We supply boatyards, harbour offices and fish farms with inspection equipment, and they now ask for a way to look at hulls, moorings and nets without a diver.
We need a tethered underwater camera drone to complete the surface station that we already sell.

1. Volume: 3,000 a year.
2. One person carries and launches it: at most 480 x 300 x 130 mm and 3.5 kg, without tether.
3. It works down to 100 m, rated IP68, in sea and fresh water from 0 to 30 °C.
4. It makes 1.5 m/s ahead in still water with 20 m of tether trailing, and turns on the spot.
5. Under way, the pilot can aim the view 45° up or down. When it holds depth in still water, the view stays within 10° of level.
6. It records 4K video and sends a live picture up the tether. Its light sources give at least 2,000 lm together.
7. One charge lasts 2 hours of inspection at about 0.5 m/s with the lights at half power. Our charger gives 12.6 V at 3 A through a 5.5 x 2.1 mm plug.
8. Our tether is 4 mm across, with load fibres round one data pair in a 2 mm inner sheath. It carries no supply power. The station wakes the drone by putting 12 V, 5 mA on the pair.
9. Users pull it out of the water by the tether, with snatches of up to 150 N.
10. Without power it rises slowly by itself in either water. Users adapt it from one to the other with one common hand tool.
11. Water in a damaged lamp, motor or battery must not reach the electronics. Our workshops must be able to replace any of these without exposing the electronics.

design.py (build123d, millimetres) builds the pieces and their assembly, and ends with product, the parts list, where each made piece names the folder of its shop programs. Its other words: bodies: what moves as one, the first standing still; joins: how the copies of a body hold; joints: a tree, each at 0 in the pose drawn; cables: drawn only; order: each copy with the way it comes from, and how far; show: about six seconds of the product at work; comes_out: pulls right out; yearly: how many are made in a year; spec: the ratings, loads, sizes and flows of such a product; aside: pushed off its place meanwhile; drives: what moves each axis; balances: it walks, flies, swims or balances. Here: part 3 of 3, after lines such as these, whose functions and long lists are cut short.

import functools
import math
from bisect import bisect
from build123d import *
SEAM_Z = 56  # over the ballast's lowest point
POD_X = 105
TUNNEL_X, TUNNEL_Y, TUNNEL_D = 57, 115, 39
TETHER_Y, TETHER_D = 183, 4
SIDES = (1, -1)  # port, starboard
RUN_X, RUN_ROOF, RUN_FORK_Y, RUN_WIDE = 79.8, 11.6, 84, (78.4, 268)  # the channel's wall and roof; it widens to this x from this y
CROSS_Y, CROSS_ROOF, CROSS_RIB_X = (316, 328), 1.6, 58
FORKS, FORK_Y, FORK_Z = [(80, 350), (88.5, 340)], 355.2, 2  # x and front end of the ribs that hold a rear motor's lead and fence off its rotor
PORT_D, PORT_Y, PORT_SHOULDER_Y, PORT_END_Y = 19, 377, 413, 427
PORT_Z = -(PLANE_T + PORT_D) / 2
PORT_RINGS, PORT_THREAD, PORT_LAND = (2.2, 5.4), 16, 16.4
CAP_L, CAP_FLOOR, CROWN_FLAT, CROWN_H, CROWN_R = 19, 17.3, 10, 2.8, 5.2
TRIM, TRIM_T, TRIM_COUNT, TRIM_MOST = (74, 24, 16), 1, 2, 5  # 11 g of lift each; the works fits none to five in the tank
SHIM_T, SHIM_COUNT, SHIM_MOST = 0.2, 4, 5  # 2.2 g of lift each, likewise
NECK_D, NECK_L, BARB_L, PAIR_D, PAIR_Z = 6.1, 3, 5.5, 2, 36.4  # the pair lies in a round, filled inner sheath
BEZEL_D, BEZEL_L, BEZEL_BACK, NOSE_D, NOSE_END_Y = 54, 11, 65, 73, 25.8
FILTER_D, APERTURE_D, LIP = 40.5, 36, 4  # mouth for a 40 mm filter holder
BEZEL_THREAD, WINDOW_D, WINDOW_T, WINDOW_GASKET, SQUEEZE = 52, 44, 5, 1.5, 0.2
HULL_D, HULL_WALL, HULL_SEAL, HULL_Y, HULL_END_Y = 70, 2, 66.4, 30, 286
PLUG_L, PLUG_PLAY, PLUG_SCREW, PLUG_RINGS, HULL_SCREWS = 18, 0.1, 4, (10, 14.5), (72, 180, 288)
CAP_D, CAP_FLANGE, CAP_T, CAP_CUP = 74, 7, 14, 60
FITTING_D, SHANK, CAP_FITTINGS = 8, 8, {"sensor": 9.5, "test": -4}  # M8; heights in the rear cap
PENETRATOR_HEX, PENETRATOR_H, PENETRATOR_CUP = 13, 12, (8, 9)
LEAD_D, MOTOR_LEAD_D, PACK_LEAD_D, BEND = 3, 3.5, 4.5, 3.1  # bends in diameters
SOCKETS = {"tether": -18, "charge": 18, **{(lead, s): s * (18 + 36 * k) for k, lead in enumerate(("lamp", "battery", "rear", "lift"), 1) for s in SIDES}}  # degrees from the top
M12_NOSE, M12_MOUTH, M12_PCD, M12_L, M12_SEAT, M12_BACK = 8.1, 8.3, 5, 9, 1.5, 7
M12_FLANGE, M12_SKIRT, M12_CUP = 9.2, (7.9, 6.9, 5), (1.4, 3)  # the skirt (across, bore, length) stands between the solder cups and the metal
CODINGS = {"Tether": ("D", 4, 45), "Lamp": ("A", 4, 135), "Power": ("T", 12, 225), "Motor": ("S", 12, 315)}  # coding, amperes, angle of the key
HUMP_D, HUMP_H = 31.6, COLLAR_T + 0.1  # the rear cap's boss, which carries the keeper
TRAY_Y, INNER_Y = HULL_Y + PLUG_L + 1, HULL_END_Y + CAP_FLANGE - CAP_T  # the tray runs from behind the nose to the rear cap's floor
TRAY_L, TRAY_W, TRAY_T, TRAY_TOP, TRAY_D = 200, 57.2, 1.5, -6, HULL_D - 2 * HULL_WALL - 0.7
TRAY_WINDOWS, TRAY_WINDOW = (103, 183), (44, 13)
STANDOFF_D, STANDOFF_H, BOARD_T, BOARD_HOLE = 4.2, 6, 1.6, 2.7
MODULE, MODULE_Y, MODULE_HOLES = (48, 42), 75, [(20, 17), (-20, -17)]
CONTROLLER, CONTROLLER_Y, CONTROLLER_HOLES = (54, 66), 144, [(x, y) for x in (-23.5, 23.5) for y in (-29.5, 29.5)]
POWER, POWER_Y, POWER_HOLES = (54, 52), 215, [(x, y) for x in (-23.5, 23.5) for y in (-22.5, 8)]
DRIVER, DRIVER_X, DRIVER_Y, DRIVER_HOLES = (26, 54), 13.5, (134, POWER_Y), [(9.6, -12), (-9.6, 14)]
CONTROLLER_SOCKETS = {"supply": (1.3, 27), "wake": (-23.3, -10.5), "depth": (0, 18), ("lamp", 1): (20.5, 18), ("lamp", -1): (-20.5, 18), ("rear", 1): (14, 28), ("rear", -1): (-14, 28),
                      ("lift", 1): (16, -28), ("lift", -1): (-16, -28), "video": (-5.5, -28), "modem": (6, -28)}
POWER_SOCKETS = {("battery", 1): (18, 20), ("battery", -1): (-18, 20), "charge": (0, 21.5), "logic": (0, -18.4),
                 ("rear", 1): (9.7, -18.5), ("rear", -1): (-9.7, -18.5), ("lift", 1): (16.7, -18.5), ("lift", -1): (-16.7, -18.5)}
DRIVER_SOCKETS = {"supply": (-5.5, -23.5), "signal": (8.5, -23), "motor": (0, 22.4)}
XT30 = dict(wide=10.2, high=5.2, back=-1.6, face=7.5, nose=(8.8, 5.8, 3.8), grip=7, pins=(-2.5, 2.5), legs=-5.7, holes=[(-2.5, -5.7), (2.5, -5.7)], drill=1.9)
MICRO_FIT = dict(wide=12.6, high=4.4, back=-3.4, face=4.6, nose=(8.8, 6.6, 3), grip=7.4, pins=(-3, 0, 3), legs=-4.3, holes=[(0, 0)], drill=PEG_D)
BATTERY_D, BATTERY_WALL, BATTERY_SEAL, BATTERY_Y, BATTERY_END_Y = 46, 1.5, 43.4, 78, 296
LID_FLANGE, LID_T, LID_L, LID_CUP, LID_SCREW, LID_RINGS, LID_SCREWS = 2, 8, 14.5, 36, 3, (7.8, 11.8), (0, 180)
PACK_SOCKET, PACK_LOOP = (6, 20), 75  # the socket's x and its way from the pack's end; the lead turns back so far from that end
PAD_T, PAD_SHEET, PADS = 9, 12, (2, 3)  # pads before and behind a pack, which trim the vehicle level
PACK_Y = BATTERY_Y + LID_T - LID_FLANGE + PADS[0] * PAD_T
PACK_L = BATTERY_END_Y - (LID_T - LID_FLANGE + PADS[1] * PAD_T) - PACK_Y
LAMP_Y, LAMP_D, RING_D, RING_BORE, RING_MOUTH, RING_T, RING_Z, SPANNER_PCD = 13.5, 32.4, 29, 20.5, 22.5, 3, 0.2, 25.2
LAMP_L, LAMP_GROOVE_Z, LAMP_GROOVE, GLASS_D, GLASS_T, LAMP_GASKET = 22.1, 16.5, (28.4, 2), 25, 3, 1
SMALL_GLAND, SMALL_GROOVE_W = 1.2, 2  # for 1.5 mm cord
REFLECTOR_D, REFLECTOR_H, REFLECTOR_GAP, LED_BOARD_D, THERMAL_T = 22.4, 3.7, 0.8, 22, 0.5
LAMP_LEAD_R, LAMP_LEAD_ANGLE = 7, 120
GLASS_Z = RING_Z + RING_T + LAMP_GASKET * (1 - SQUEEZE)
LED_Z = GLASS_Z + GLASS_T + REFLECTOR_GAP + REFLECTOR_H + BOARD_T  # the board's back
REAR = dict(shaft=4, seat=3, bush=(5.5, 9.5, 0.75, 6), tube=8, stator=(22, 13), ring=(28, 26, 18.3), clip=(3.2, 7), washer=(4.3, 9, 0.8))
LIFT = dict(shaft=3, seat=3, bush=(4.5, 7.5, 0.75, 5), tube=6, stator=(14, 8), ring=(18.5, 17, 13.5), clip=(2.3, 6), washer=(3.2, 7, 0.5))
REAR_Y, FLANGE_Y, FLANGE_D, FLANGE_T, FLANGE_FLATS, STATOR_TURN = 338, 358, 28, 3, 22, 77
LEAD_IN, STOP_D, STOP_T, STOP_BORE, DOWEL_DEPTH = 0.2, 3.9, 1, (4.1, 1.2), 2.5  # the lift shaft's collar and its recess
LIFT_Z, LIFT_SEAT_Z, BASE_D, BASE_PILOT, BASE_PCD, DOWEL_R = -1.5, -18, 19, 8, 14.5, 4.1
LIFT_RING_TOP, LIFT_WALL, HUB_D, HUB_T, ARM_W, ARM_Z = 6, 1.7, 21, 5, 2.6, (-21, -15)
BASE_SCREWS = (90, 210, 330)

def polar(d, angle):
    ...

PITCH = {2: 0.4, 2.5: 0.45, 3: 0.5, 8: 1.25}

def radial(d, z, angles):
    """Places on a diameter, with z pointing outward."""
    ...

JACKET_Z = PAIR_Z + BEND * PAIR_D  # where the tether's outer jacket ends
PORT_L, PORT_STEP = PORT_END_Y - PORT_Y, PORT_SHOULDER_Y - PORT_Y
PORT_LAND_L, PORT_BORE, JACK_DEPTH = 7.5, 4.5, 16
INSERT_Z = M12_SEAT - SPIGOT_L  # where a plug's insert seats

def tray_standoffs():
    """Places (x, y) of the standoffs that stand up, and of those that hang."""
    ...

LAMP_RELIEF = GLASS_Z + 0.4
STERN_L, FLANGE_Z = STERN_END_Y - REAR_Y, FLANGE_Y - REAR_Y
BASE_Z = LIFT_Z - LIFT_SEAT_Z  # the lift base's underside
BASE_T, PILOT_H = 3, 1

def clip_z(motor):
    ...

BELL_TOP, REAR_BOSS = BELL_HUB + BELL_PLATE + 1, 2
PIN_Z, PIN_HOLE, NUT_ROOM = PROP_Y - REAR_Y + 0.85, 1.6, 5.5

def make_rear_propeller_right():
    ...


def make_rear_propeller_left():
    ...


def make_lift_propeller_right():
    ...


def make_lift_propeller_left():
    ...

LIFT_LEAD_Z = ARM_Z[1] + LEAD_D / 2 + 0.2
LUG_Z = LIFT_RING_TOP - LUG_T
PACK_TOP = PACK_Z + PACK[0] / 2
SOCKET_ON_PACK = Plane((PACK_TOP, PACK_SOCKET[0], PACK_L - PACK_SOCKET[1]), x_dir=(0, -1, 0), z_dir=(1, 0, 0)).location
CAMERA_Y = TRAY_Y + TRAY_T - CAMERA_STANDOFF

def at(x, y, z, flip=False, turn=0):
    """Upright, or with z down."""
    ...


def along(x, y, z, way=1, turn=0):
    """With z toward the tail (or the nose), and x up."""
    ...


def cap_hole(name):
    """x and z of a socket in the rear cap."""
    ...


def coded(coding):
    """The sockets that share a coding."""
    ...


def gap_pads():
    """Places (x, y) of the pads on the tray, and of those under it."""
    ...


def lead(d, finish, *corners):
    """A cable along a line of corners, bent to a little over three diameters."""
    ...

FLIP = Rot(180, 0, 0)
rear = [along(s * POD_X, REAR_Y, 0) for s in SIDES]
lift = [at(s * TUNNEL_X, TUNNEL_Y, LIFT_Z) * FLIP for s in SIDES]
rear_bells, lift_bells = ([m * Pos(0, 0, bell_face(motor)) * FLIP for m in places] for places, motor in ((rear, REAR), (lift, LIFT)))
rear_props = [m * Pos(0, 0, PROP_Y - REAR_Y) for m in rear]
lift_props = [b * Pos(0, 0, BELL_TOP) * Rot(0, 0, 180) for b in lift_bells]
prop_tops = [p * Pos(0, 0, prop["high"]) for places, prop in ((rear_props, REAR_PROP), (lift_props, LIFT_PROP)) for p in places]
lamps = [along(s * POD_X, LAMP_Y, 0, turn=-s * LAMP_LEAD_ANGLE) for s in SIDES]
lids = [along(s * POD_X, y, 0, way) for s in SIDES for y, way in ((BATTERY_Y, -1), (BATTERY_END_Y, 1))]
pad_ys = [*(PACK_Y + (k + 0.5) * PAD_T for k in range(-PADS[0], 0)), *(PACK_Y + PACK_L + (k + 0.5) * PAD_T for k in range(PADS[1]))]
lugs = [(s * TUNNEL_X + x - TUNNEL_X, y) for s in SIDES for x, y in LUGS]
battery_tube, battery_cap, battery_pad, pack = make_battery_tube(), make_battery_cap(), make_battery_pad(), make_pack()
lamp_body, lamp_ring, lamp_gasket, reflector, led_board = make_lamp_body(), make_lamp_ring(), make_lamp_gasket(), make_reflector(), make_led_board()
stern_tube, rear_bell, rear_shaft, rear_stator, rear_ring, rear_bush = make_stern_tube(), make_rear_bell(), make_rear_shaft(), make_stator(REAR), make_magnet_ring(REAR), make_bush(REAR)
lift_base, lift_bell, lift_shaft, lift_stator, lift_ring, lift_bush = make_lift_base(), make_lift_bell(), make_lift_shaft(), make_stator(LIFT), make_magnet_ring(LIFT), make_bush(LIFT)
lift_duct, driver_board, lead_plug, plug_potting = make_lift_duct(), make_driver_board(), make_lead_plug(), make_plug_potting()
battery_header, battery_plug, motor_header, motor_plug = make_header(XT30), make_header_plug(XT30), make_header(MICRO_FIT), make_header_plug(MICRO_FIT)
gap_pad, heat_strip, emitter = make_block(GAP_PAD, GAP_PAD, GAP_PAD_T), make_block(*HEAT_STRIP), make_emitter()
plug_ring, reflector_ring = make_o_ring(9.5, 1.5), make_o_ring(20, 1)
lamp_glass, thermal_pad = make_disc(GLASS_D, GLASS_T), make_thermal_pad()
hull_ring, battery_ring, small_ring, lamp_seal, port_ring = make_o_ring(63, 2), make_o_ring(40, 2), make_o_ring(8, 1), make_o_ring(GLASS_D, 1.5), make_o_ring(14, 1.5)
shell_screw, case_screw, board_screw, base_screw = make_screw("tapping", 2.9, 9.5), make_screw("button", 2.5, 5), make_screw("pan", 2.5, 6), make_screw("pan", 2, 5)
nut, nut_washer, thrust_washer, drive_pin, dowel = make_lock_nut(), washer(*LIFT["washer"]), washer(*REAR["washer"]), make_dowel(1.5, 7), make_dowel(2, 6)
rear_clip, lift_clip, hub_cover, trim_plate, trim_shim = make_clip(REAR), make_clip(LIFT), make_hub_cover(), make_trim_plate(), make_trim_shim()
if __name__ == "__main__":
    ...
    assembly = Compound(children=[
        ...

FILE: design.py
        *[along(s * POD_X, BATTERY_Y, 0) * battery_tube for s in SIDES],  # Battery tube
        *[p * battery_cap for p in lids],  # Battery cap
        *[p * Pos(0, 0, -z) * battery_ring for p in lids for z in LID_RINGS],  # Battery O-ring
        *[p * q * case_screw for p in lids for q in radial(BATTERY_D, -LID_SCREW, LID_SCREWS)],  # Case screw
        *[along(s * POD_X, y - PAD_SHEET / 2, 0) * battery_pad for s in SIDES for y in pad_ys],  # Battery pad
        *[along(s * POD_X, PACK_Y, 0) * pack for s in SIDES],  # Battery pack
        *[along(s * POD_X, PACK_Y, 0) * SOCKET_ON_PACK * battery_plug for s in SIDES],  # Pack plug
        *[p * lamp_body for p in lamps],  # Lamp body
        *[p * Pos(0, 0, RING_Z) * lamp_ring for p in lamps],  # Lamp ring
        *[p * Pos(0, 0, RING_Z + RING_T - LAMP_GASKET * SQUEEZE / 2) * lamp_gasket for p in lamps],  # Lamp gasket
        *[p * Pos(0, 0, GLASS_Z) * lamp_glass for p in lamps],  # Lamp glass
        *[p * Pos(0, 0, LAMP_RELIEF + SMALL_GROOVE_W / 2) * lamp_seal for p in lamps],  # Lamp O-ring
        *[p * Pos(0, 0, GLASS_Z + GLASS_T + REFLECTOR_GAP) * reflector for p in lamps],  # Reflector
        *[p * Pos(0, 0, GLASS_Z + GLASS_T + REFLECTOR_GAP / 2) * reflector_ring for p in lamps],  # Reflector O-ring
        *[p * Pos(0, 0, LED_Z) * FLIP * led_board for p in lamps],  # LED board
        *[p * Pos(0, 0, LED_Z - BOARD_T) * FLIP * emitter for p in lamps],  # Emitter
        *[p * Pos(0, 0, LED_Z) * thermal_pad for p in lamps],  # Thermal pad
        *[m * stern_tube for m in rear],  # Stern tube
        *[m * p * rear_bush for m in rear for p in (FLIP, Pos(0, 0, STERN_L))],  # Rear bush
        *[m * Rot(0, 0, -STATOR_TURN * s) * rear_stator for m, s in zip(rear, SIDES)],  # Rear stator
        *[m * rear_ring for m in rear],  # Rear magnet ring
        *[p * rear_bell for p in rear_bells],  # Rear bell
        *[m * rear_shaft for m in rear],  # Rear shaft
        *[m * Pos(0, 0, clip_z(REAR) - REAR["washer"][2]) * thrust_washer for m in rear],  # Thrust washer
        *[m * Pos(0, 0, clip_z(REAR)) * rear_clip for m in rear],  # Rear clip
        *[m * Pos(-3.5, 0, PIN_Z) * Rot(0, 90, 0) * drive_pin for m in rear],  # Drive pin
        rear_props[0] * make_rear_propeller_left(),  # Rear propeller left-1
        rear_props[1] * make_rear_propeller_right(),  # Rear propeller right-1
        *[at(s * TUNNEL_X, TUNNEL_Y, 0) * lift_duct for s in SIDES],  # Lift duct
        *[at(x, y, LUG_Z, flip=True) * shell_screw for x, y in lugs],  # Shell screw
        *[m * lift_base for m in lift],  # Lift base
        *[m * Pos(*polar(BASE_PCD, -a), BASE_Z + 2) * base_screw for m in lift for a in BASE_SCREWS],  # Base screw
        *[m * p * lift_bush for m in lift for p in (FLIP, Pos(0, 0, BASE_Z + PILOT_H))],  # Lift bush
        *[m * Rot(0, 0, 90) * lift_stator for m in lift],  # Lift stator
        *[m * lift_ring for m in lift],  # Lift magnet ring
        *[p * lift_bell for p in lift_bells],  # Lift bell
        *[m * lift_shaft for m in lift],  # Lift shaft
        *[m * Pos(0, 0, clip_z(LIFT) - LIFT["washer"][2]) * nut_washer for m in lift],  # Lift thrust washer
        *[m * Pos(0, 0, clip_z(LIFT)) * lift_clip for m in lift],  # Lift clip
        *[m * Pos(0, 0, BASE_Z + HUB_T) * hub_cover for m in lift],  # Hub cover
        *[p * Pos(DOWEL_R, 0, BELL_TOP - DOWEL_DEPTH - 0.1) * dowel for p in lift_bells],  # Drive dowel
        lift_props[0] * make_lift_propeller_left(),  # Lift propeller left-1
        lift_props[1] * make_lift_propeller_right(),  # Lift propeller right-1
        *[p * nut_washer for p in prop_tops],  # Propeller washer
        *[p * Pos(0, 0, 0.5) * nut for p in prop_tops],  # Propeller nut
    ])


# ================================================================ product
def copies(name, *numbers):
    return [f"{name}-{k}" for k in numbers]


def put(names, way=None, travel=20):
    return {"put": [names] if isinstance(names, str) else names, **({"from": list(way), "travel": travel} if way else {})}


def thread(male, d, pitch, z0, z1, x=0, y=0):
    return {"male": male, "d": d, "pitch": pitch, "from": [x, y, z0], "to": [x, y, z1]}


def made(name, material, finish, **more):
    return {name: {"folder": name.lower().replace(" ", "_"), "material": material, "finish": finish, **more}}


YELLOW, BLACK, ALUMINIUM, STAINLESS = "#f0e21c plastic", "black anodised", "aluminium 6061-T6", "stainless steel 316"
FORE, AFT, ABOVE, BELOW, ASIDE = (0, -1, 0), (0, 1, 0), (0, 0, 1), (0, 0, -1), (1, 0, 0)
NAMES, HANDS = ("port", "starboard"), ("left", "right")


def bulkhead(bought, grams):
    return {"bought": bought, "finish": BLACK, "material": ALUMINIUM, "grams": grams, "threads": [thread(True, FITTING_D, PITCH[8], 0, -SHANK)]}


def outward(angle):
    return (*polar(2, angle)[1:], 0, polar(2, angle)[0])


def fitting(name, k, ring, way):
    return [put(f"Fitting O-ring-{ring}", way), put(f"{name}-{k}", way)]


def poured(name):
    return {"put": [name], "in_place": "poured"}


def potted(k, way):
    return [*fitting("Penetrator", k, k, way), poured(f"Lead potting-{k}")]


def inserts(kind):
    """The copies of the M12 inserts, in the order of the sockets."""
    names = {name: f"{coding} {kind} insert-{k}" for coding in CODINGS for k, name in enumerate(coded(coding), 1)}
    return [names[name] for name in SOCKETS]


def plug(k):
    """Made off on its unit's lead at the bench, and tested with that unit. The two at the crown come up beside the depth sensor."""
    x, z = cap_hole(list(SOCKETS)[k - 1])
    way = {"path": [[0, 20, 0], [math.copysign(12, x), 0, -6], [0, 0, -60]]} if z > HUMP_D / 2 else {"from": list(AFT), "travel": 20}
    steps = [put(f"Lead plug-{k}"), put(inserts("plug")[k - 1], FORE), poured(f"Plug potting-{k}"), put(f"Plug O-ring-{2 * k - 1}", FORE), put(f"Plug O-ring-{2 * k}", FORE)]
    return [{"group": f"plug {k}", "steps": steps}, {**put(f"@plug {k}"), **way}]


def rear_motor(k):
    return {"group": f"rear motor {k}", "steps": [
        put(f"Stern tube-{k}"), put(f"Rear stator-{k}", FORE, 25), put(f"Rear bush-{2 * k - 1}", FORE), put(f"Rear bush-{2 * k}", AFT),
        {"group": f"rear rotor {k}", "steps": [put(f"Rear bell-{k}"), put(f"Rear shaft-{k}", AFT), put(f"Rear magnet ring-{k}", AFT, 110)]},
        put(f"@rear rotor {k}", FORE, 110), put(f"Thrust washer-{k}", AFT, 25), put(f"Rear clip-{k}", BELOW), put(f"Drive pin-{k}", BELOW)]}


def lift_thruster(k):
    return {"group": f"lift thruster {k}", "steps": [
        put(f"Lift duct-{k}"),
        {"group": f"lift motor {k}", "steps": [
            put(f"Lift base-{k}"), put(f"Lift stator-{k}", ABOVE), put(f"Lift bush-{2 * k - 1}", ABOVE), put(f"Lift bush-{2 * k}", BELOW),
            {"group": f"lift rotor {k}", "steps": [put(f"Lift bell-{k}"), put(f"Lift shaft-{k}", BELOW, 30), put(f"Drive dowel-{k}", ABOVE), put(f"Lift magnet ring-{k}", BELOW, 35)]},
            put(f"@lift rotor {k}", ABOVE, 30), put(f"Lift thrust washer-{k}", BELOW), put(f"Lift clip-{k}", (-1, 0, 0))]},
        put(f"@lift motor {k}", ABOVE, 35), put(copies("Base screw", *range(3 * k - 2, 3 * k + 1)), BELOW), put(f"Hub cover-{k}", BELOW),
        put(f"Lift propeller {HANDS[k - 1]}-1", ABOVE), put(f"Propeller washer-{k + 2}", ABOVE), put(f"Propeller nut-{k + 2}", ABOVE)]}


def lamp(k):
    return {"group": f"lamp {k}", "steps": [
        put(f"Lamp body-{k}"), *potted(2 + k, AFT), put(f"Thermal pad-{k}", FORE), put([f"LED board-{k}", f"Emitter-{k}"], FORE),
        *(put(f"{name}-{k}", FORE) for name in ("Reflector", "Reflector O-ring", "Lamp O-ring", "Lamp glass", "Lamp gasket", "Lamp ring"))]}


def pack_stack(k):
    """A pack's pads and the pack, from front to back."""
    pads = copies("Battery pad", *range((k - 1) * sum(PADS) + 1, k * sum(PADS) + 1))
    return [*pads[:PADS[0]], f"Battery pack-{k}", *pads[PADS[0]:]]


def battery(k):
    """The rear cap's lead is made off dead, and plugged into the pack on the bench. Its loop lets the cap hang 120 mm off the pack, which a tab draws out."""
    steps, (first, *rest) = [put(f"Battery tube-{k}")], pack_stack(k)
    for n, way, fittings in ((2 * k - 1, FORE, fitting("Relief valve", k, 5 + k, FORE)), (2 * k, AFT, potted(k, AFT))):
        inward = tuple(-v for v in way)
        steps += [{"group": f"battery cap {n}", "steps": [put(f"Battery cap-{n}"), *fittings, put(f"Battery O-ring-{2 * n - 1}", inward), put(f"Battery O-ring-{2 * n}", inward)]},
                  put(f"@battery cap {n}", way, 30), put(f"Case screw-{5 + 2 * n}", ABOVE), put(f"Case screw-{6 + 2 * n}", BELOW)]
        if way is FORE:
            steps += [{"group": f"pack {k}", "steps": [put(first), *(put(name, AFT, 30) for name in rest), put(f"Pack plug-{k}", FORE, 12)]}, put(f"@pack {k}", AFT, 230)]
    return {"group": f"battery {k}", "steps": steps}


def wired_board(name, k, header, *numbers):
    return {"group": f"{name.lower()} {k}", "steps": [put(f"{name}-{k}"), put(copies(header, *numbers), ABOVE if name == "Power board" else BELOW)]}


UP_COUNT, DOWN_COUNT = map(len, tray_standoffs())
ON_TOP, BENEATH = range(1, UP_COUNT + 1), range(UP_COUNT + 1, UP_COUNT + DOWN_COUNT + 1)
LAST = UP_COUNT + DOWN_COUNT
PLUGS = range(1, len(SOCKETS) + 1)
PADS_ON, PADS_UNDER = map(len, gap_pads())
GAP_PADS = copies("Gap pad", *range(1, PADS_ON + PADS_UNDER + 1))
HULL_GROUP = {"group": "hull", "steps": [
    put("Rear cap-1"), put("Hull O-ring-3", FORE), put("Hull O-ring-4", FORE), put(inserts("cap"), FORE, 25), *fitting("Depth sensor", 1, 8, AFT), *fitting("Test plug", 1, 9, AFT),
    {"group": "tray", "steps": [put("Tray-1"), put(copies("Standoff", *ON_TOP), BELOW), put(copies("Standoff", *BENEATH), ABOVE), put(copies("Camera standoff", 1, 2), AFT),
                                put(GAP_PADS[:PADS_ON], ABOVE), put(GAP_PADS[PADS_ON:], BELOW), put("Heat strip-1", ASIDE), put("Heat strip-2", (-1, 0, 0))]},
    put("@tray", FORE, 30), put(copies("Board screw", LAST + 3, LAST + 4), FORE),
    put("Camera-1", FORE), put(copies("Board screw", LAST + 1, LAST + 2), FORE, 35),
    put(["Tether modem-1", "Controller board-1"], ABOVE, 40), wired_board("Power board", 1, "Battery header", 1, 2), put("@power board 1", ABOVE, 40), put(copies("Board screw", *ON_TOP), ABOVE), put("Desiccant-1", AFT),
    put("Video processor-1", BELOW, 30), *(step for k in (1, 2, 3, 4) for step in (wired_board("Driver board", k, "Motor header", k), put(f"@driver board {k}", BELOW, 30))),
    put(copies("Board screw", *BENEATH), BELOW), put(copies("Battery plug", 1, 2), AFT, 12), put(copies("Motor plug", 1, 2, 3, 4), AFT, 12),  # and the inserts' other pigtails
    put("Hull tube-1", FORE, 280), *(put(f"Case screw-{k}", outward(a)) for k, a in enumerate(HULL_SCREWS, 4)),
    {"group": "nose", "steps": [put("Nose-1"), *(put(f"{name}-1", FORE) for name in ("Lens hood", "Window O-ring", "Window", "Window gasket", "Slip ring", "Bezel")),
                                put("Hull O-ring-1", AFT), put("Hull O-ring-2", AFT)]},
    put("@nose", FORE, 40), *(put(f"Case screw-{k}", outward(a)) for k, a in enumerate(HULL_SCREWS, 1))]}
TAIL_GROUP = {"group": "tail", "steps": [
    put("Tail-1"), {"group": "charge port", "steps": [put("Charge port-1"), put("Charge socket-1", AFT), *potted(5, FORE), put("Port O-ring-1", AFT), put("Port O-ring-2", AFT)]},
    put("@charge port", BELOW, 30), put(copies("Port screw", 1, 2), ABOVE)]}
TAIL_COPIES = ["Tail-1", "Charge port-1", "Charge socket-1", "Fitting O-ring-5", "Penetrator-5", "Lead potting-5", *copies("Port O-ring", 1, 2), *copies("Port screw", 1, 2)]
TRIM_PLATES = copies("Trim plate", *range(1, TRIM_COUNT + 1)) + copies("Trim shim", *range(1, SHIM_COUNT + 1))
TAIL_BACK = 8  # the ducts clear the lower struts; the charging lead has 25 of slack

# Supply rails, and what hangs on them:
#   pack      11.1 V, 2 x 3050 mAh, 9 A from each at most   battery leads, 2 x 1 mm2, to a 12 A fuse each on the power board
#   charge    12.6 V, 3 A, by 2 x 0.5 mm2                   tail socket to a 5 A fuse and an ideal diode (20 mV) on the power board
#   logic     11.1 V, 2.3 A, 4 A fuse                       woken through an optocoupler by the buoy's 12 V, 5 mA on the pair; latched until the controller has shut down
#   motors    11.1 V, 15 A, cut by the power board's switch unless the controller arms it; the controller drops it when the link is lost
#             rear motors, 5 A peak: rear driver boards, 7 A fuses, by 3 x 0.5 mm2; lift motors, 2.5 A peak: front driver boards, 4 A fuses, by 3 x 0.35 mm2
#             each driver has a gate driver to a phase, holds its motor's peak by a shunt, and has a supply lead from the power board and a pulse lead from the controller; no brakes or encoders
#   lamps     2 x 1.42 A regulated at 5.8 V, from logic     lamp leads, 2 x 0.25 mm2 and a pair for the thermistor, by which the controller dims them from 70 C
#   5 V       2 A, from logic                               video processor with its camera, and tether modem
#   3.3 V     0.3 A                                         processor, inertial unit, compass and depth sensor
#   tether    no power: twisted pair to the modem and the controller's wake socket, Ethernet to the video processor, serial line to the controller
# The hull is wired, shut and tested by itself. Each wet lead is potted at both ends and plugs into the rear cap, where a pigtail takes it on to its board.
TOP_Z, UNDER_Z = TRAY_TOP - TRAY_T + STANDOFF_H + BOARD_T, TRAY_TOP - STANDOFF_H - BOARD_T
LAMP_RUN_Z, LIFT_RUN_Z, RUN_DROP = RUN_ROOF - LEAD_D / 2 - 0.2, RUN_ROOF - 1.5 * LEAD_D - 0.3, RUN_ROOF - CROSS_ROOF  # in the long channel, and down to the cross channel
WET_Y, DRY_Y = HULL_END_Y + CAP_FLANGE + INSERT_Z + M12_CUP[1], INNER_Y - M12_BACK  # where leads and pigtails meet the inserts
WIRE_D, BUNDLE_D = 1.8, 2.6


def on_controller(name, z=TOP_Z + 1):
    return CONTROLLER_SOCKETS[name][0], CONTROLLER_Y + CONTROLLER_SOCKETS[name][1], z


def on_power(name, z=TOP_Z + 1):
    return POWER_SOCKETS[name][0], POWER_Y + POWER_SOCKETS[name][1], z


def on_driver(motor, s, name, dy=0, z=UNDER_Z - MICRO_FIT["high"] / 2):
    return s * DRIVER_X - DRIVER_SOCKETS[name][0], DRIVER_Y[motor == "rear"] + DRIVER_SOCKETS[name][1] + dy, z


def at_socket(name, *ys, dx=0):
    x, z = cap_hole(name)
    return [(x + dx, y, z) for y in ys]


def pack_wires(s):
    """From the cap's penetrator through the pads' slots, forward over the pack and back into its plug."""
    x, end, z, wires = s * POD_X, PACK_Y + PACK_L, PACK_TOP + XT30["high"] / 2, []
    for pin, finish in zip(XT30["pins"], ("black rubber", "red rubber")):
        side, plug = math.copysign(1, pin), x + PACK_SOCKET[0] + pin
        back, turn = x - 10 - side, end - PACK_LOOP - side
        wires.append(lead(WIRE_D, finish, (x - side, BATTERY_END_Y + LID_FLANGE + PENETRATOR_H - 4, 0), (x - side, end + 22, 0), (x - side, end + 8, z), (x - side, end - 2 + side / 2, z), (back, end - 14 + side / 2, z),
                          (back, turn, z), (plug, turn, z), (plug, end - PACK_SOCKET[1] - XT30["face"] - XT30["grip"], z)))
    return wires


def wet_leads(s):
    lamp_z, inboard = polar(2 * LAMP_LEAD_R, LAMP_LEAD_ANGLE)
    lamp_x, cap_y, cross_y, pack_y = POD_X - inboard, BATTERY_END_Y + LID_FLANGE, CROSS_Y[0] + LEAD_D / 2 + 0.3, CROSS_Y[1] - PACK_LEAD_D / 2 - 0.5
    side = lambda *corners: [(s * x, y, z) for x, y, z in corners]
    run_x, wide_x = RUN_X + LEAD_D / 2 + 0.05, RUN_WIDE[0] + LEAD_D / 2 + 0.2
    channel = lambda z: [(36, cross_y, z - RUN_DROP), (wide_x, cross_y, z - RUN_DROP), (wide_x, 300 + z / 4, z - RUN_DROP), (wide_x, 282 + z / 4, z), (run_x, RUN_WIDE[1] + 2, z), (run_x, RUN_FORK_Y - 12, z)]
    return [
        lead(PACK_LEAD_D, "red rubber", *at_socket(("battery", s), WET_Y, pack_y), *side((42, pack_y, -2), (84, pack_y, -2), (POD_X, pack_y, 0), (POD_X, cap_y + PENETRATOR_H - 4, 0))),
        *pack_wires(s),
        lead(LEAD_D, "white rubber", *at_socket(("lamp", s), WET_Y, cross_y), *side(*channel(LAMP_RUN_Z), (lamp_x, 58, lamp_z), (lamp_x, LAMP_Y + LED_Z - BOARD_T, lamp_z))),
        lead(MOTOR_LEAD_D, "black rubber", *at_socket(("rear", s), WET_Y, 337), *side((50, 345, -3), (72, FORK_Y, FORK_Z), (POD_X - REAR["stator"][0] / 2 + 1, FORK_Y, FORK_Z))),
        lead(LEAD_D, "black rubber", *at_socket(("lift", s), WET_Y, cross_y),
             *side((21, cross_y, -20), *channel(LIFT_RUN_Z), (TUNNEL_X, RUN_FORK_Y - 12, LIFT_LEAD_Z), (TUNNEL_X, TUNNEL_Y - LIFT["stator"][0] / 2 + 0.5, LIFT_LEAD_Z)))]


def dry_leads(s):
    x, y, z = on_power(("battery", s), TOP_Z + XT30["high"] / 2)
    back, grip, (front_window, window) = y + XT30["face"] + XT30["grip"], MICRO_FIT["face"] + MICRO_FIT["grip"], TRAY_WINDOWS
    leads = [
        *(lead(WIRE_D, finish, *at_socket(("battery", s), DRY_Y, DRY_Y - 5, dx=dx), (x + dx, back + 6, z), (x + dx, back, z)) for dx, finish in zip(XT30["pins"], ("red rubber", "black rubber"))),
        lead(BUNDLE_D, "white rubber", *at_socket(("lamp", s), DRY_Y, 264), (s * 26, 245, 13), (s * 26, 185, 13), on_controller(("lamp", s), 17), on_controller(("lamp", s))),
        lead(BUNDLE_D, "black rubber", *at_socket(("rear", s), DRY_Y, DRY_Y - 5), on_driver("rear", s, "motor", grip + 6), on_driver("rear", s, "motor", grip)),
        lead(BUNDLE_D, "black rubber", *at_socket(("lift", s), DRY_Y, 262), (s * 7, 240, -24), (s * DRIVER_X, 192, -24), on_driver("lift", s, "motor", grip + 6), on_driver("lift", s, "motor", grip))]
    for motor in ("rear", "lift"):
        x, y, end = POWER_SOCKETS[motor, s][0], window - (1.5 if motor == "rear" else 4.5), on_driver(motor, s, "supply", z=UNDER_Z - 1)
        down = [(x, y, 6), (end[0], y, end[2])] if motor == "rear" else [(s * 20, y, -21), (end[0], end[1], -21)]
        leads.append(lead(2, "red rubber", on_power((motor, s)), on_power((motor, s), 24), (x, y, 24), *down, end))
        y, end = window + 1.5 if motor == "rear" else front_window - 1, on_driver(motor, s, "signal", z=UNDER_Z - 1.5)
        leads.append(lead(1.4, "white rubber", on_controller((motor, s)), on_controller((motor, s), 11), (s * 14, y, 11), (max(end[0], -20), y, end[2]), end))
    return leads


MODULE_END, JUMP_Y = MODULE_Y + 18, TRAY_WINDOWS[0] + 1
CABLES = [
    # The tether is fixed in its gland. Its far end, with the connector that is made before each dive, belongs to the reel
    lead(TETHER_D, "#e6e63c rubber", (0, TETHER_Y, JACKET_Z), (0, TETHER_Y, 66), (-12, 187, 78), (-36, 196, 98), (-88, 216, 144), (-156, 244, 201), (-235, 278, 267)),
    lead(PAIR_D, "#e6e63c rubber", (0, TETHER_Y, JACKET_Z), (0, TETHER_Y, PAIR_Z), (0, 270, PAIR_Z), (0, 280, 38.3), (0, 296, 38.3), (0, 311, 36.5), *at_socket("tether", 311, WET_Y)),
    lead(LEAD_D, "black rubber", *at_socket("charge", WET_Y, 313), (3, 313, -8), (0, 335, -27), (0, 353, PORT_Z), (0, PORT_END_Y - 15, PORT_Z)),
    lead(PAIR_D, "#e6e63c rubber", *at_socket("tether", DRY_Y, 262), (-4, 240, 29), (0, MODULE_Y + 8, 29), (0, MODULE_Y + 8, TOP_Z + 5)),
    lead(1.6, "#e6e63c rubber", (-2.5, MODULE_Y + 8, TOP_Z + 5), (-2.5, MODULE_Y + 8, 22), on_controller("wake", 18), on_controller("wake")),
    lead(2, "black rubber", *at_socket("charge", DRY_Y, 262), on_power("charge", 24), on_power("charge")),
    lead(2, "grey rubber", (0, INNER_Y, CAP_FITTINGS["sensor"]), (0, 266, CAP_FITTINGS["sensor"]), (8, 245, 13), (5, 215, 22), (0, 185, 22), on_controller("depth", 20), on_controller("depth")),
    lead(2.5, "red rubber", on_power("logic"), on_power("logic", 17), on_controller("supply", 17), on_controller("supply")),
    lead(1.6, "red rubber", on_controller("modem"), on_controller("modem", 13), (7, MODULE_END - 1, 13), (7, MODULE_END - 1, TOP_Z + 5)),
    lead(2, "grey rubber", on_controller("video"), on_controller("video", 12), (-5.5, JUMP_Y - 1, 12), (-5.5, JUMP_Y - 1, UNDER_Z - 2), (-5.5, MODULE_END + 2.5, UNDER_Z - 2)),
    lead(2, "blue rubber", (-14, MODULE_END - 1, TOP_Z + 5), (-14, MODULE_END - 1, 16), (-2, JUMP_Y + 2, 16), (12, JUMP_Y - 1, UNDER_Z - 2), (12, MODULE_END + 2.5, UNDER_Z - 2)),
    lead(0.6, "orange plastic", (0, CAMERA_Y, -10), (0, 46, -10), (0, 51, UNDER_Z - 1), (0, MODULE_Y - 20.5, UNDER_Z - 1)),  # the camera's flat cable
    *(cable for s in SIDES for cable in (*wet_leads(s), *dry_leads(s)))]

product = {
    "name": "Tethered underwater camera drone",
    "yearly": 3000,
    "pieces": {
        **made("Upper shell", "PC-ABS", YELLOW), **made("Lower shell", "PC-ABS", YELLOW), **made("Tail", "PC-ABS", YELLOW), **made("Ballast cover", "PC-ABS", YELLOW),
        **made("Ballast weight", STAINLESS, "stainless steel"), **made("Trim plate", STAINLESS, "stainless steel"), **made("Trim shim", STAINLESS, "stainless steel"),
        **made("Float", "foam", "#d8c49a plastic"),  # rigid subsea polyurethane, 300 kg/m3
        **made("Tether anchor", ALUMINIUM, BLACK), **made("Tether boot", "TPU", "black rubber"),
        **made("Charge port", ALUMINIUM, BLACK, threads=[thread(True, PORT_THREAD, 1, PORT_L, PORT_STEP + PORT_LAND_L + 1.5)]),
        **made("Port cap", ALUMINIUM, BLACK, threads=[thread(False, PORT_THREAD, 1, PORT_LAND_L + 0.5, CAP_FLOOR - 1.6)]),
        **made("Bezel", ALUMINIUM, BLACK, threads=[thread(False, BEZEL_THREAD, 1, BEZEL_L, LIP + 1.5)]),
        **made("Nose", ALUMINIUM, BLACK, threads=[thread(True, BEZEL_THREAD, 1, LIP + 0.4, BEZEL_L - 1.5)]),
        **made("Window gasket", "rubber EPDM", "black rubber"), **made("Slip ring", "PET", "black plastic"), **made("Lens hood", "ABS", "black plastic"),
        **made("Hull tube", ALUMINIUM, BLACK), **made("Rear cap", ALUMINIUM, BLACK), **made("Tray", "aluminium 5052-H32", "aluminium"),
        **made("Controller board", "FR4", "green plastic"), **made("Power board", "FR4", "green plastic"), **made("Driver board", "FR4", "green plastic"),
        **made("Lead plug", ALUMINIUM, BLACK), **made("Plug keeper", "aluminium 5052-H32", BLACK),
        **made("Battery tube", ALUMINIUM, BLACK), **made("Battery cap", ALUMINIUM, BLACK), **made("Battery pad", "foam", "dark grey rubber"),
        **made("Lamp body", ALUMINIUM, BLACK, threads=[thread(False, RING_D, 0.75, 0, LAMP_RELIEF - 1.2)]),
        **made("Lamp ring", ALUMINIUM, "aluminium", threads=[thread(True, RING_D, 0.75, 0, RING_T)]),
        **made("Lamp gasket", "silicone", "white rubber"), **made("Reflector", "PC", "white plastic"),
        **made("Stern tube", ALUMINIUM, BLACK), **made("Rear bell", ALUMINIUM, BLACK), **made("Rear shaft", STAINLESS, "stainless steel"),
        **made("Lift base", ALUMINIUM, BLACK), **made("Lift bell", ALUMINIUM, BLACK), **made("Lift shaft", STAINLESS, "stainless steel"), **made("Lift duct", "PA6-GF30", "black plastic"),
        **made("Hub cover", "PC", "black plastic"),
        **{name: piece for place in ("Rear", "Lift") for hand in HANDS for name, piece in made(f"{place} propeller {hand}", "PA6-GF30", "black plastic").items()},
        "Window": {"bought": f"toughened glass disc {WINDOW_D} x {WINDOW_T}", "finish": "clear", "material": "glass", "grams": 19},
        "Lamp glass": {"bought": f"toughened glass disc {GLASS_D} x {GLASS_T}", "finish": "clear", "material": "glass", "grams": 4},
        "Camera": {"bought": "camera module 1/2.3 inch 12 MP with f/2.8 lens, 3.3 V 0.5 W", "finish": "black plastic", "grams": 16},
        "Video processor": {"bought": "4K video processor module with 64 GB card and Ethernet, 5 V 3 W", "finish": "#1c3f7a plastic", "grams": 22},
        "Tether modem": {"bought": "two-wire Ethernet modem module, 5 V 1.5 W", "finish": "#1c3f7a plastic", "grams": 14},
        "Depth sensor": bulkhead("depth and temperature sensor 30 bar, I2C, 3.3 V, M8 bulkhead", 4),
        "Penetrator": bulkhead("potted cable penetrator M8 x 8, 13 across flats, 30 bar", 4),
        **{f"{name} {kind} insert": {"bought": f"M12 connector insert, {code}-coded, 4 {contacts}, 63 V {amps} A", "finish": "black plastic", "material": "PA6-GF30", "grams": 1}
           for name, (code, amps, _) in CODINGS.items() for kind, contacts in (("plug", "sockets with shrouded solder cups"), ("cap", "pins"))},
        **{f"Battery {part}": {"bought": "connector pair XT30PW-M and XT30U-F, 15 A", "finish": "#e8b820 plastic", "material": "PA6", "grams": 1} for part in ("header", "plug")},
        "Pack plug": {"bought": "connector XT30U-M, 15 A", "finish": "#e8b820 plastic", "material": "PA6", "grams": 1},
        **{f"Motor {part}": {"bought": "connector pair Micro-Fit 3.0, 43650-0300 and 43645-0300, 8.5 A", "finish": "black plastic", "material": "PA6", "grams": 0.8} for part in ("header", "plug")},
        **{name: {"bought": "LED module XHP50.2, 5.8 V 1.4 A 1200 lm, on a copper-core board 22 x 1.6 with 10k thermistor", "finish": finish, "material": material, "grams": grams}
           for name, finish, material, grams in (("LED board", "white paint", "copper", 5), ("Emitter", "#f2d41e plastic", "glass", 0.1))},
        "Gap pad": {"bought": "self-adhesive thermal gap pad 16 x 16 x 5, 6 W/m K", "finish": "grey rubber", "material": "silicone", "grams": 3},
        "Heat strip": {"bought": "self-adhesive graphite-over-foam thermal gasket 2 x 6 x 180", "finish": "dark grey rubber", "material": "foam", "grams": 1},
        "Test plug": bulkhead("blanking plug M8", 2),
        "Relief valve": bulkhead("pressure relief valve M8, opens outward at 0.7 bar, 30 bar", 3),
        **{f"{name} potting": {"bought": "epoxy potting resin", "finish": "black plastic", "grams": grams} for name, grams in (("Anchor", 0.4), ("Plug", 0.9), ("Lead", 0.5))},
        "Battery pack": {"bought": "lithium polymer battery 3S 11.1 V 3050 mAh, in fish paper and shrink sleeve, with pull tab, XT30 socket and protection board, which balances the cells and reads their thermistor", "finish": "#2b5fb0 plastic", "grams": 215},
        "Thermal pad": {"bought": "self-adhesive thermal pad 22 x 0.5, 6 W/m K", "finish": "grey rubber", "material": "silicone", "grams": 0.5},
        "Desiccant": {"bought": "silica gel sachet 1 g", "finish": "white plastic", "grams": 1},
        "Rear stator": {"bought": "frameless brushless motor 2213, 11.1 V 55 W, 700 rpm/V, epoxy coated", "finish": "copper", "grams": 27},
        "Rear magnet ring": {"bought": "frameless brushless motor 2213, 11.1 V 55 W, 700 rpm/V, epoxy coated", "finish": "black plastic", "grams": 22},
        "Lift stator": {"bought": "frameless brushless motor 1408, 11.1 V 28 W, 800 rpm/V, epoxy coated", "finish": "copper", "grams": 7},
        "Lift magnet ring": {"bought": "frameless brushless motor 1408, 11.1 V 28 W, 800 rpm/V, epoxy coated", "finish": "black plastic", "grams": 7},
        "Rear bush": {"bought": "flanged polymer plain bearing 4 x 5.5 x 6, flange 9.5", "finish": "dark grey plastic", "material": "acetal (POM)", "grams": 0.2},
        "Lift bush": {"bought": "flanged polymer plain bearing 3 x 4.5 x 5, flange 7.5", "finish": "dark grey plastic", "material": "acetal (POM)", "grams": 0.1},
        "Charge socket": {"bought": "JACK 5.5x2.1"},
        "Duct screw": {"bought": "countersunk tapping screw ISO 7050 ST2.2 x 6.5, stainless A4", "finish": "stainless steel", "material": STAINLESS, "grams": 0.2, "threads": [thread(True, 2.2, -0.8, -1, -6.5)]},
        "Drive dowel": {"bought": "grooved pin ISO 8745 2 x 6, stainless", "finish": "stainless steel", "material": STAINLESS, "grams": 0.15},
        "Anchor pin": {"bought": "grooved pin ISO 8745 2 x 12, stainless", "finish": "stainless steel", "material": STAINLESS, "grams": 0.3},

        # Screws in wet aluminium are set in jointing compound. Case, board, base, port, keeper and tail screws have a locking patch; the propeller nuts are done up to 0.1 N m.
        **{name: {"bought": size, "finish": "stainless steel", "material": STAINLESS} for name, size in {
            "Shell screw": "TAPPING 2.9x9.5", "Case screw": "ISO7380 M2.5x5", "Board screw": "ISO7045 M2.5x6", "Base screw": "ISO7045 M2x5", "Ballast screw": "ISO7045 M3x6",
            "Tail screw": "ISO7045 M3x10", "Keeper screw": "ISO7045 M3x8", "Port screw": "ISO10642 M3x6", "Propeller nut": "ISO10511 M3", "Propeller washer": "ISO7089 M3", "Thrust washer": "ISO7089 M4", "Rear clip": "DIN6799 3.2",
            "Lift thrust washer": "ISO7089 M3", "Lift clip": "DIN6799 2.3", "Drive pin": "ISO2338 1.5x7", "Standoff": "STANDOFF M2.5x6", "Camera standoff": "STANDOFF M2.5x8"}.items()},
        "Insert": {"bought": "INSERT M3x5"},
        **{name: {"bought": f"ORING {size}", "material": "rubber NBR"} for name, size in {
            "Hull O-ring": "63x2", "Window O-ring": "40x2", "Battery O-ring": "40x2", "Lamp O-ring": "25x1.5", "Fitting O-ring": "8x1", "Plug O-ring": "9.5x1.5", "Reflector O-ring": "20x1"}.items()},
        "Port O-ring": {"bought": "ORING 14x1.5", "material": "rubber FKM", "finish": "#12a583 rubber"}},
    "bodies": {
        "frame": ["Upper shell-1"], "charge cap": ["Port cap-1"],
        **{f"{side} rear rotor": [*(f"{name}-{k}" for name in ("Rear shaft", "Rear bell", "Rear magnet ring", "Thrust washer", "Rear clip", "Drive pin", "Propeller washer", "Propeller nut")), f"Rear propeller {hand}-1"]
           for k, side, hand in zip((1, 2), NAMES, HANDS)},
        **{f"{side} lift rotor": [*(f"{name}-{k}" for name in ("Lift shaft", "Lift bell", "Lift magnet ring", "Lift thrust washer", "Lift clip", "Drive dowel")), f"Propeller washer-{k + 2}", f"Propeller nut-{k + 2}", f"Lift propeller {hand}-1"]
           for k, side, hand in zip((1, 2), NAMES, HANDS)}},
    "joins": [
        *([f"{motor} bush-{2 * k - n}", f"{base}-{k}", "press"] for motor, base in (("Rear", "Stern tube"), ("Lift", "Lift base")) for k in (1, 2) for n in (0, 1)),
        *([f"{motor} stator-{k}", f"{base}-{k}", "glue"] for motor, base in (("Rear", "Stern tube"), ("Lift", "Lift base")) for k in (1, 2)),
        *([f"{motor} {name}-{k}", f"{motor} bell-{k}", how] for motor in ("Rear", "Lift") for name, how in (("shaft", "press"), ("magnet ring", "glue")) for k in (1, 2)),
        *([f"{motor} clip-{k}", f"{motor} shaft-{k}", "snap"] for motor in ("Rear", "Lift") for k in (1, 2)),
        *([f"Drive dowel-{k}", f"Lift bell-{k}", "press"] for k in (1, 2)),
        *([name, "Tray-1", "press"] for name in copies("Standoff", *ON_TOP, *BENEATH) + copies("Camera standoff", 1, 2)),  # self-clinching; their heads aren't drawn
        *([f"Insert-{k}", "Lower shell-1" if k < 3 else "Upper shell-1", "press"] for k in (1, 2, 3, 4)),  # knurled and set hot
        *([a, b, "glue"] for k in (1, 2) for a, b in zip(pack_stack(k), pack_stack(k)[1:])),
        *([f"Thermal pad-{k}", f"{name}-{k}", "glue"] for name in ("Lamp body", "LED board") for k in (1, 2)),
        *([f"Emitter-{k}", f"LED board-{k}", "solder"] for k in (1, 2)),
        *([name, "Tray-1", "glue"] for name in GAP_PADS + copies("Heat strip", 1, 2)),
        *([f"Battery header-{k}", "Power board-1", "solder"] for k in (1, 2)), *([f"Motor header-{k}", f"Driver board-{k}", "solder"] for k in (1, 2, 3, 4)),
        *([f"Lead potting-{k}", f"Penetrator-{k}", "glue"] for k in (1, 2, 3, 4, 5)),
        *([name, f"Plug potting-{k}", "glue"] for k, insert in zip(PLUGS, inserts("plug")) for name in (f"Lead plug-{k}", insert)),
        *([name, "Rear cap-1", "glue"] for name in inserts("cap")),
        ["Tether boot-1", "Tether anchor-1", "press"], ["Anchor pin-1", "Tether anchor-1", "press"], ["Anchor potting-1", "Tether anchor-1", "glue"],
        *([f"Hub cover-{k}", f"Lift duct-{k}", "glue"] for k in (1, 2)),
        *([a, b, "glue"] for a, b in zip(TRIM_PLATES, ["Ballast cover-1", *TRIM_PLATES])), ["Slip ring-1", "Window gasket-1", "glue"], ["Desiccant-1", "Tray-1", "glue"]],
    "joints": [
        *({"name": f"{side} rear", "type": "hinge", "on": "frame", "moves": f"{side} rear rotor", "at": [s * POD_X, FLANGE_Y, SEAM_Z], "axis": [0, 1, 0]} for s, side in zip(SIDES, NAMES)),
        *({"name": f"{side} lift", "type": "hinge", "on": "frame", "moves": f"{side} lift rotor", "at": [s * TUNNEL_X, TUNNEL_Y, SEAM_Z - 10], "axis": [0, 0, 1]} for s, side in zip(SIDES, NAMES)),
        {"name": "charge cap", "type": "screw", "on": "frame", "moves": "charge cap", "at": [0, PORT_END_Y, SEAM_Z + PORT_Z], "axis": [0, 1, 0], "pitch": 1,
         "range": [0, 360 * (PORT_L - PORT_STEP - PORT_LAND_L)], "comes_out": True}],
    # 13.6 and 11.9 mN m an ampere. At rated torque, less the flooded rotor's drag, a rear propeller gives 8 N at rest, and 5.3 N at 2 m/s and 6000 rpm,
    # against 4 N of drag a side; a lift propeller gives 3.5 N.
    "drives": [
        *({"joint": f"{side} rear", "by": [f"Rear stator-{k}", f"Rear magnet ring-{k}"], "rated": 0.045, "peak": 0.068, "speed": 36000, "brake": False} for k, side in enumerate(NAMES, 1)),
        *({"joint": f"{side} lift", "by": [f"Lift stator-{k}", f"Lift magnet ring-{k}"], "rated": 0.015, "peak": 0.03, "speed": 33600, "brake": False} for k, side in enumerate(NAMES, 1))],
    "balances": True,
    "cables": CABLES,
    "order": [
        put("Upper shell-1"), put(copies("Insert", 3, 4), BELOW),
        # The tether's inner end is threaded in from outside, through boot, shell and anchor, and only then potted and given its plug.
        {"group": "anchor", "steps": [put("Tether anchor-1"), put("Anchor pin-1", ASIDE)]}, put("@anchor", BELOW, 60), put("Tether boot-1", ABOVE), poured("Anchor potting-1"), put("Float-1", BELOW, 50),
        HULL_GROUP, put("@hull", BELOW, 50),
        # Each lead is laid into its channel or forks as its unit goes in; the battery tube then shuts the long channel.
        *(step for k in (1, 2) for group in (lamp(k), lift_thruster(k), rear_motor(k), battery(k)) for step in (group, put(f"@{group['group']}", BELOW, 40))),
        put(copies("Shell screw", *range(13, 19)), BELOW, 40), TAIL_GROUP, put("@tail", AFT, 60),
        *(step for k in PLUGS for step in plug(k)), put("Plug keeper-1", AFT), put(copies("Keeper screw", 1, 2), AFT),
        {"group": "lower shell", "steps": [put("Lower shell-1"), put(copies("Insert", 1, 2), BELOW)]},
        {**put("@lower shell", BELOW, 50), "aside": {name: [0, TAIL_BACK, 0] for name in TAIL_COPIES}}, put(copies("Shell screw", *range(1, 13)), BELOW, 40),
        put(copies("Tail screw", 1, 2), BELOW, 25), put(copies("Duct screw", 1, 3), ABOVE), put(copies("Duct screw", 2, 4), BELOW),
        put([f"Rear propeller {hand}-1" for hand in HANDS], AFT, 25), put(copies("Propeller washer", 1, 2), AFT), put(copies("Propeller nut", 1, 2), AFT),
        {"group": "ballast", "steps": [put("Ballast cover-1"), *(put(name, ABOVE) for name in [*TRIM_PLATES, "Ballast weight-1"])]}, put("@ballast", BELOW), put(copies("Ballast screw", 1, 2), BELOW), put("Port cap-1", AFT, 25)],
    "show": [
        {"light": True, "seconds": 0.5},
        {"move": {"port lift": 720, "starboard lift": -720}, "seconds": 1.5, "steady": True},  # nose down
        {"move": {"port rear": 1080, "starboard rear": -1080, "port lift": 1080, "starboard lift": -1080}, "seconds": 2, "steady": True},  # dive ahead
        {"move": {"port rear": 1800, "starboard rear": -360}, "seconds": 1.2, "steady": True},  # turn to starboard
        {"move": {"port lift": 360, "starboard lift": -360, "port rear": 2160, "starboard rear": -720}, "seconds": 1.2, "steady": True}],  # nose up and rise
    "spec": {"size": [270, 432, 114], "grams": 3085, "volts": 11.1, "watts": 200, "ip": 68, "run_hours": 2,
             "loads": [{"in": "Hull tube-1", "bar": 10}, {"in": "Battery tube-1", "bar": 10},  # 100 m deep; the pressure is outside
                       {"on": "Tether anchor-1", "newtons": 150, "way": [0, 0, 1]}]}}  # snatched out of the water at 5 g; the tether itself breaks at 980 N
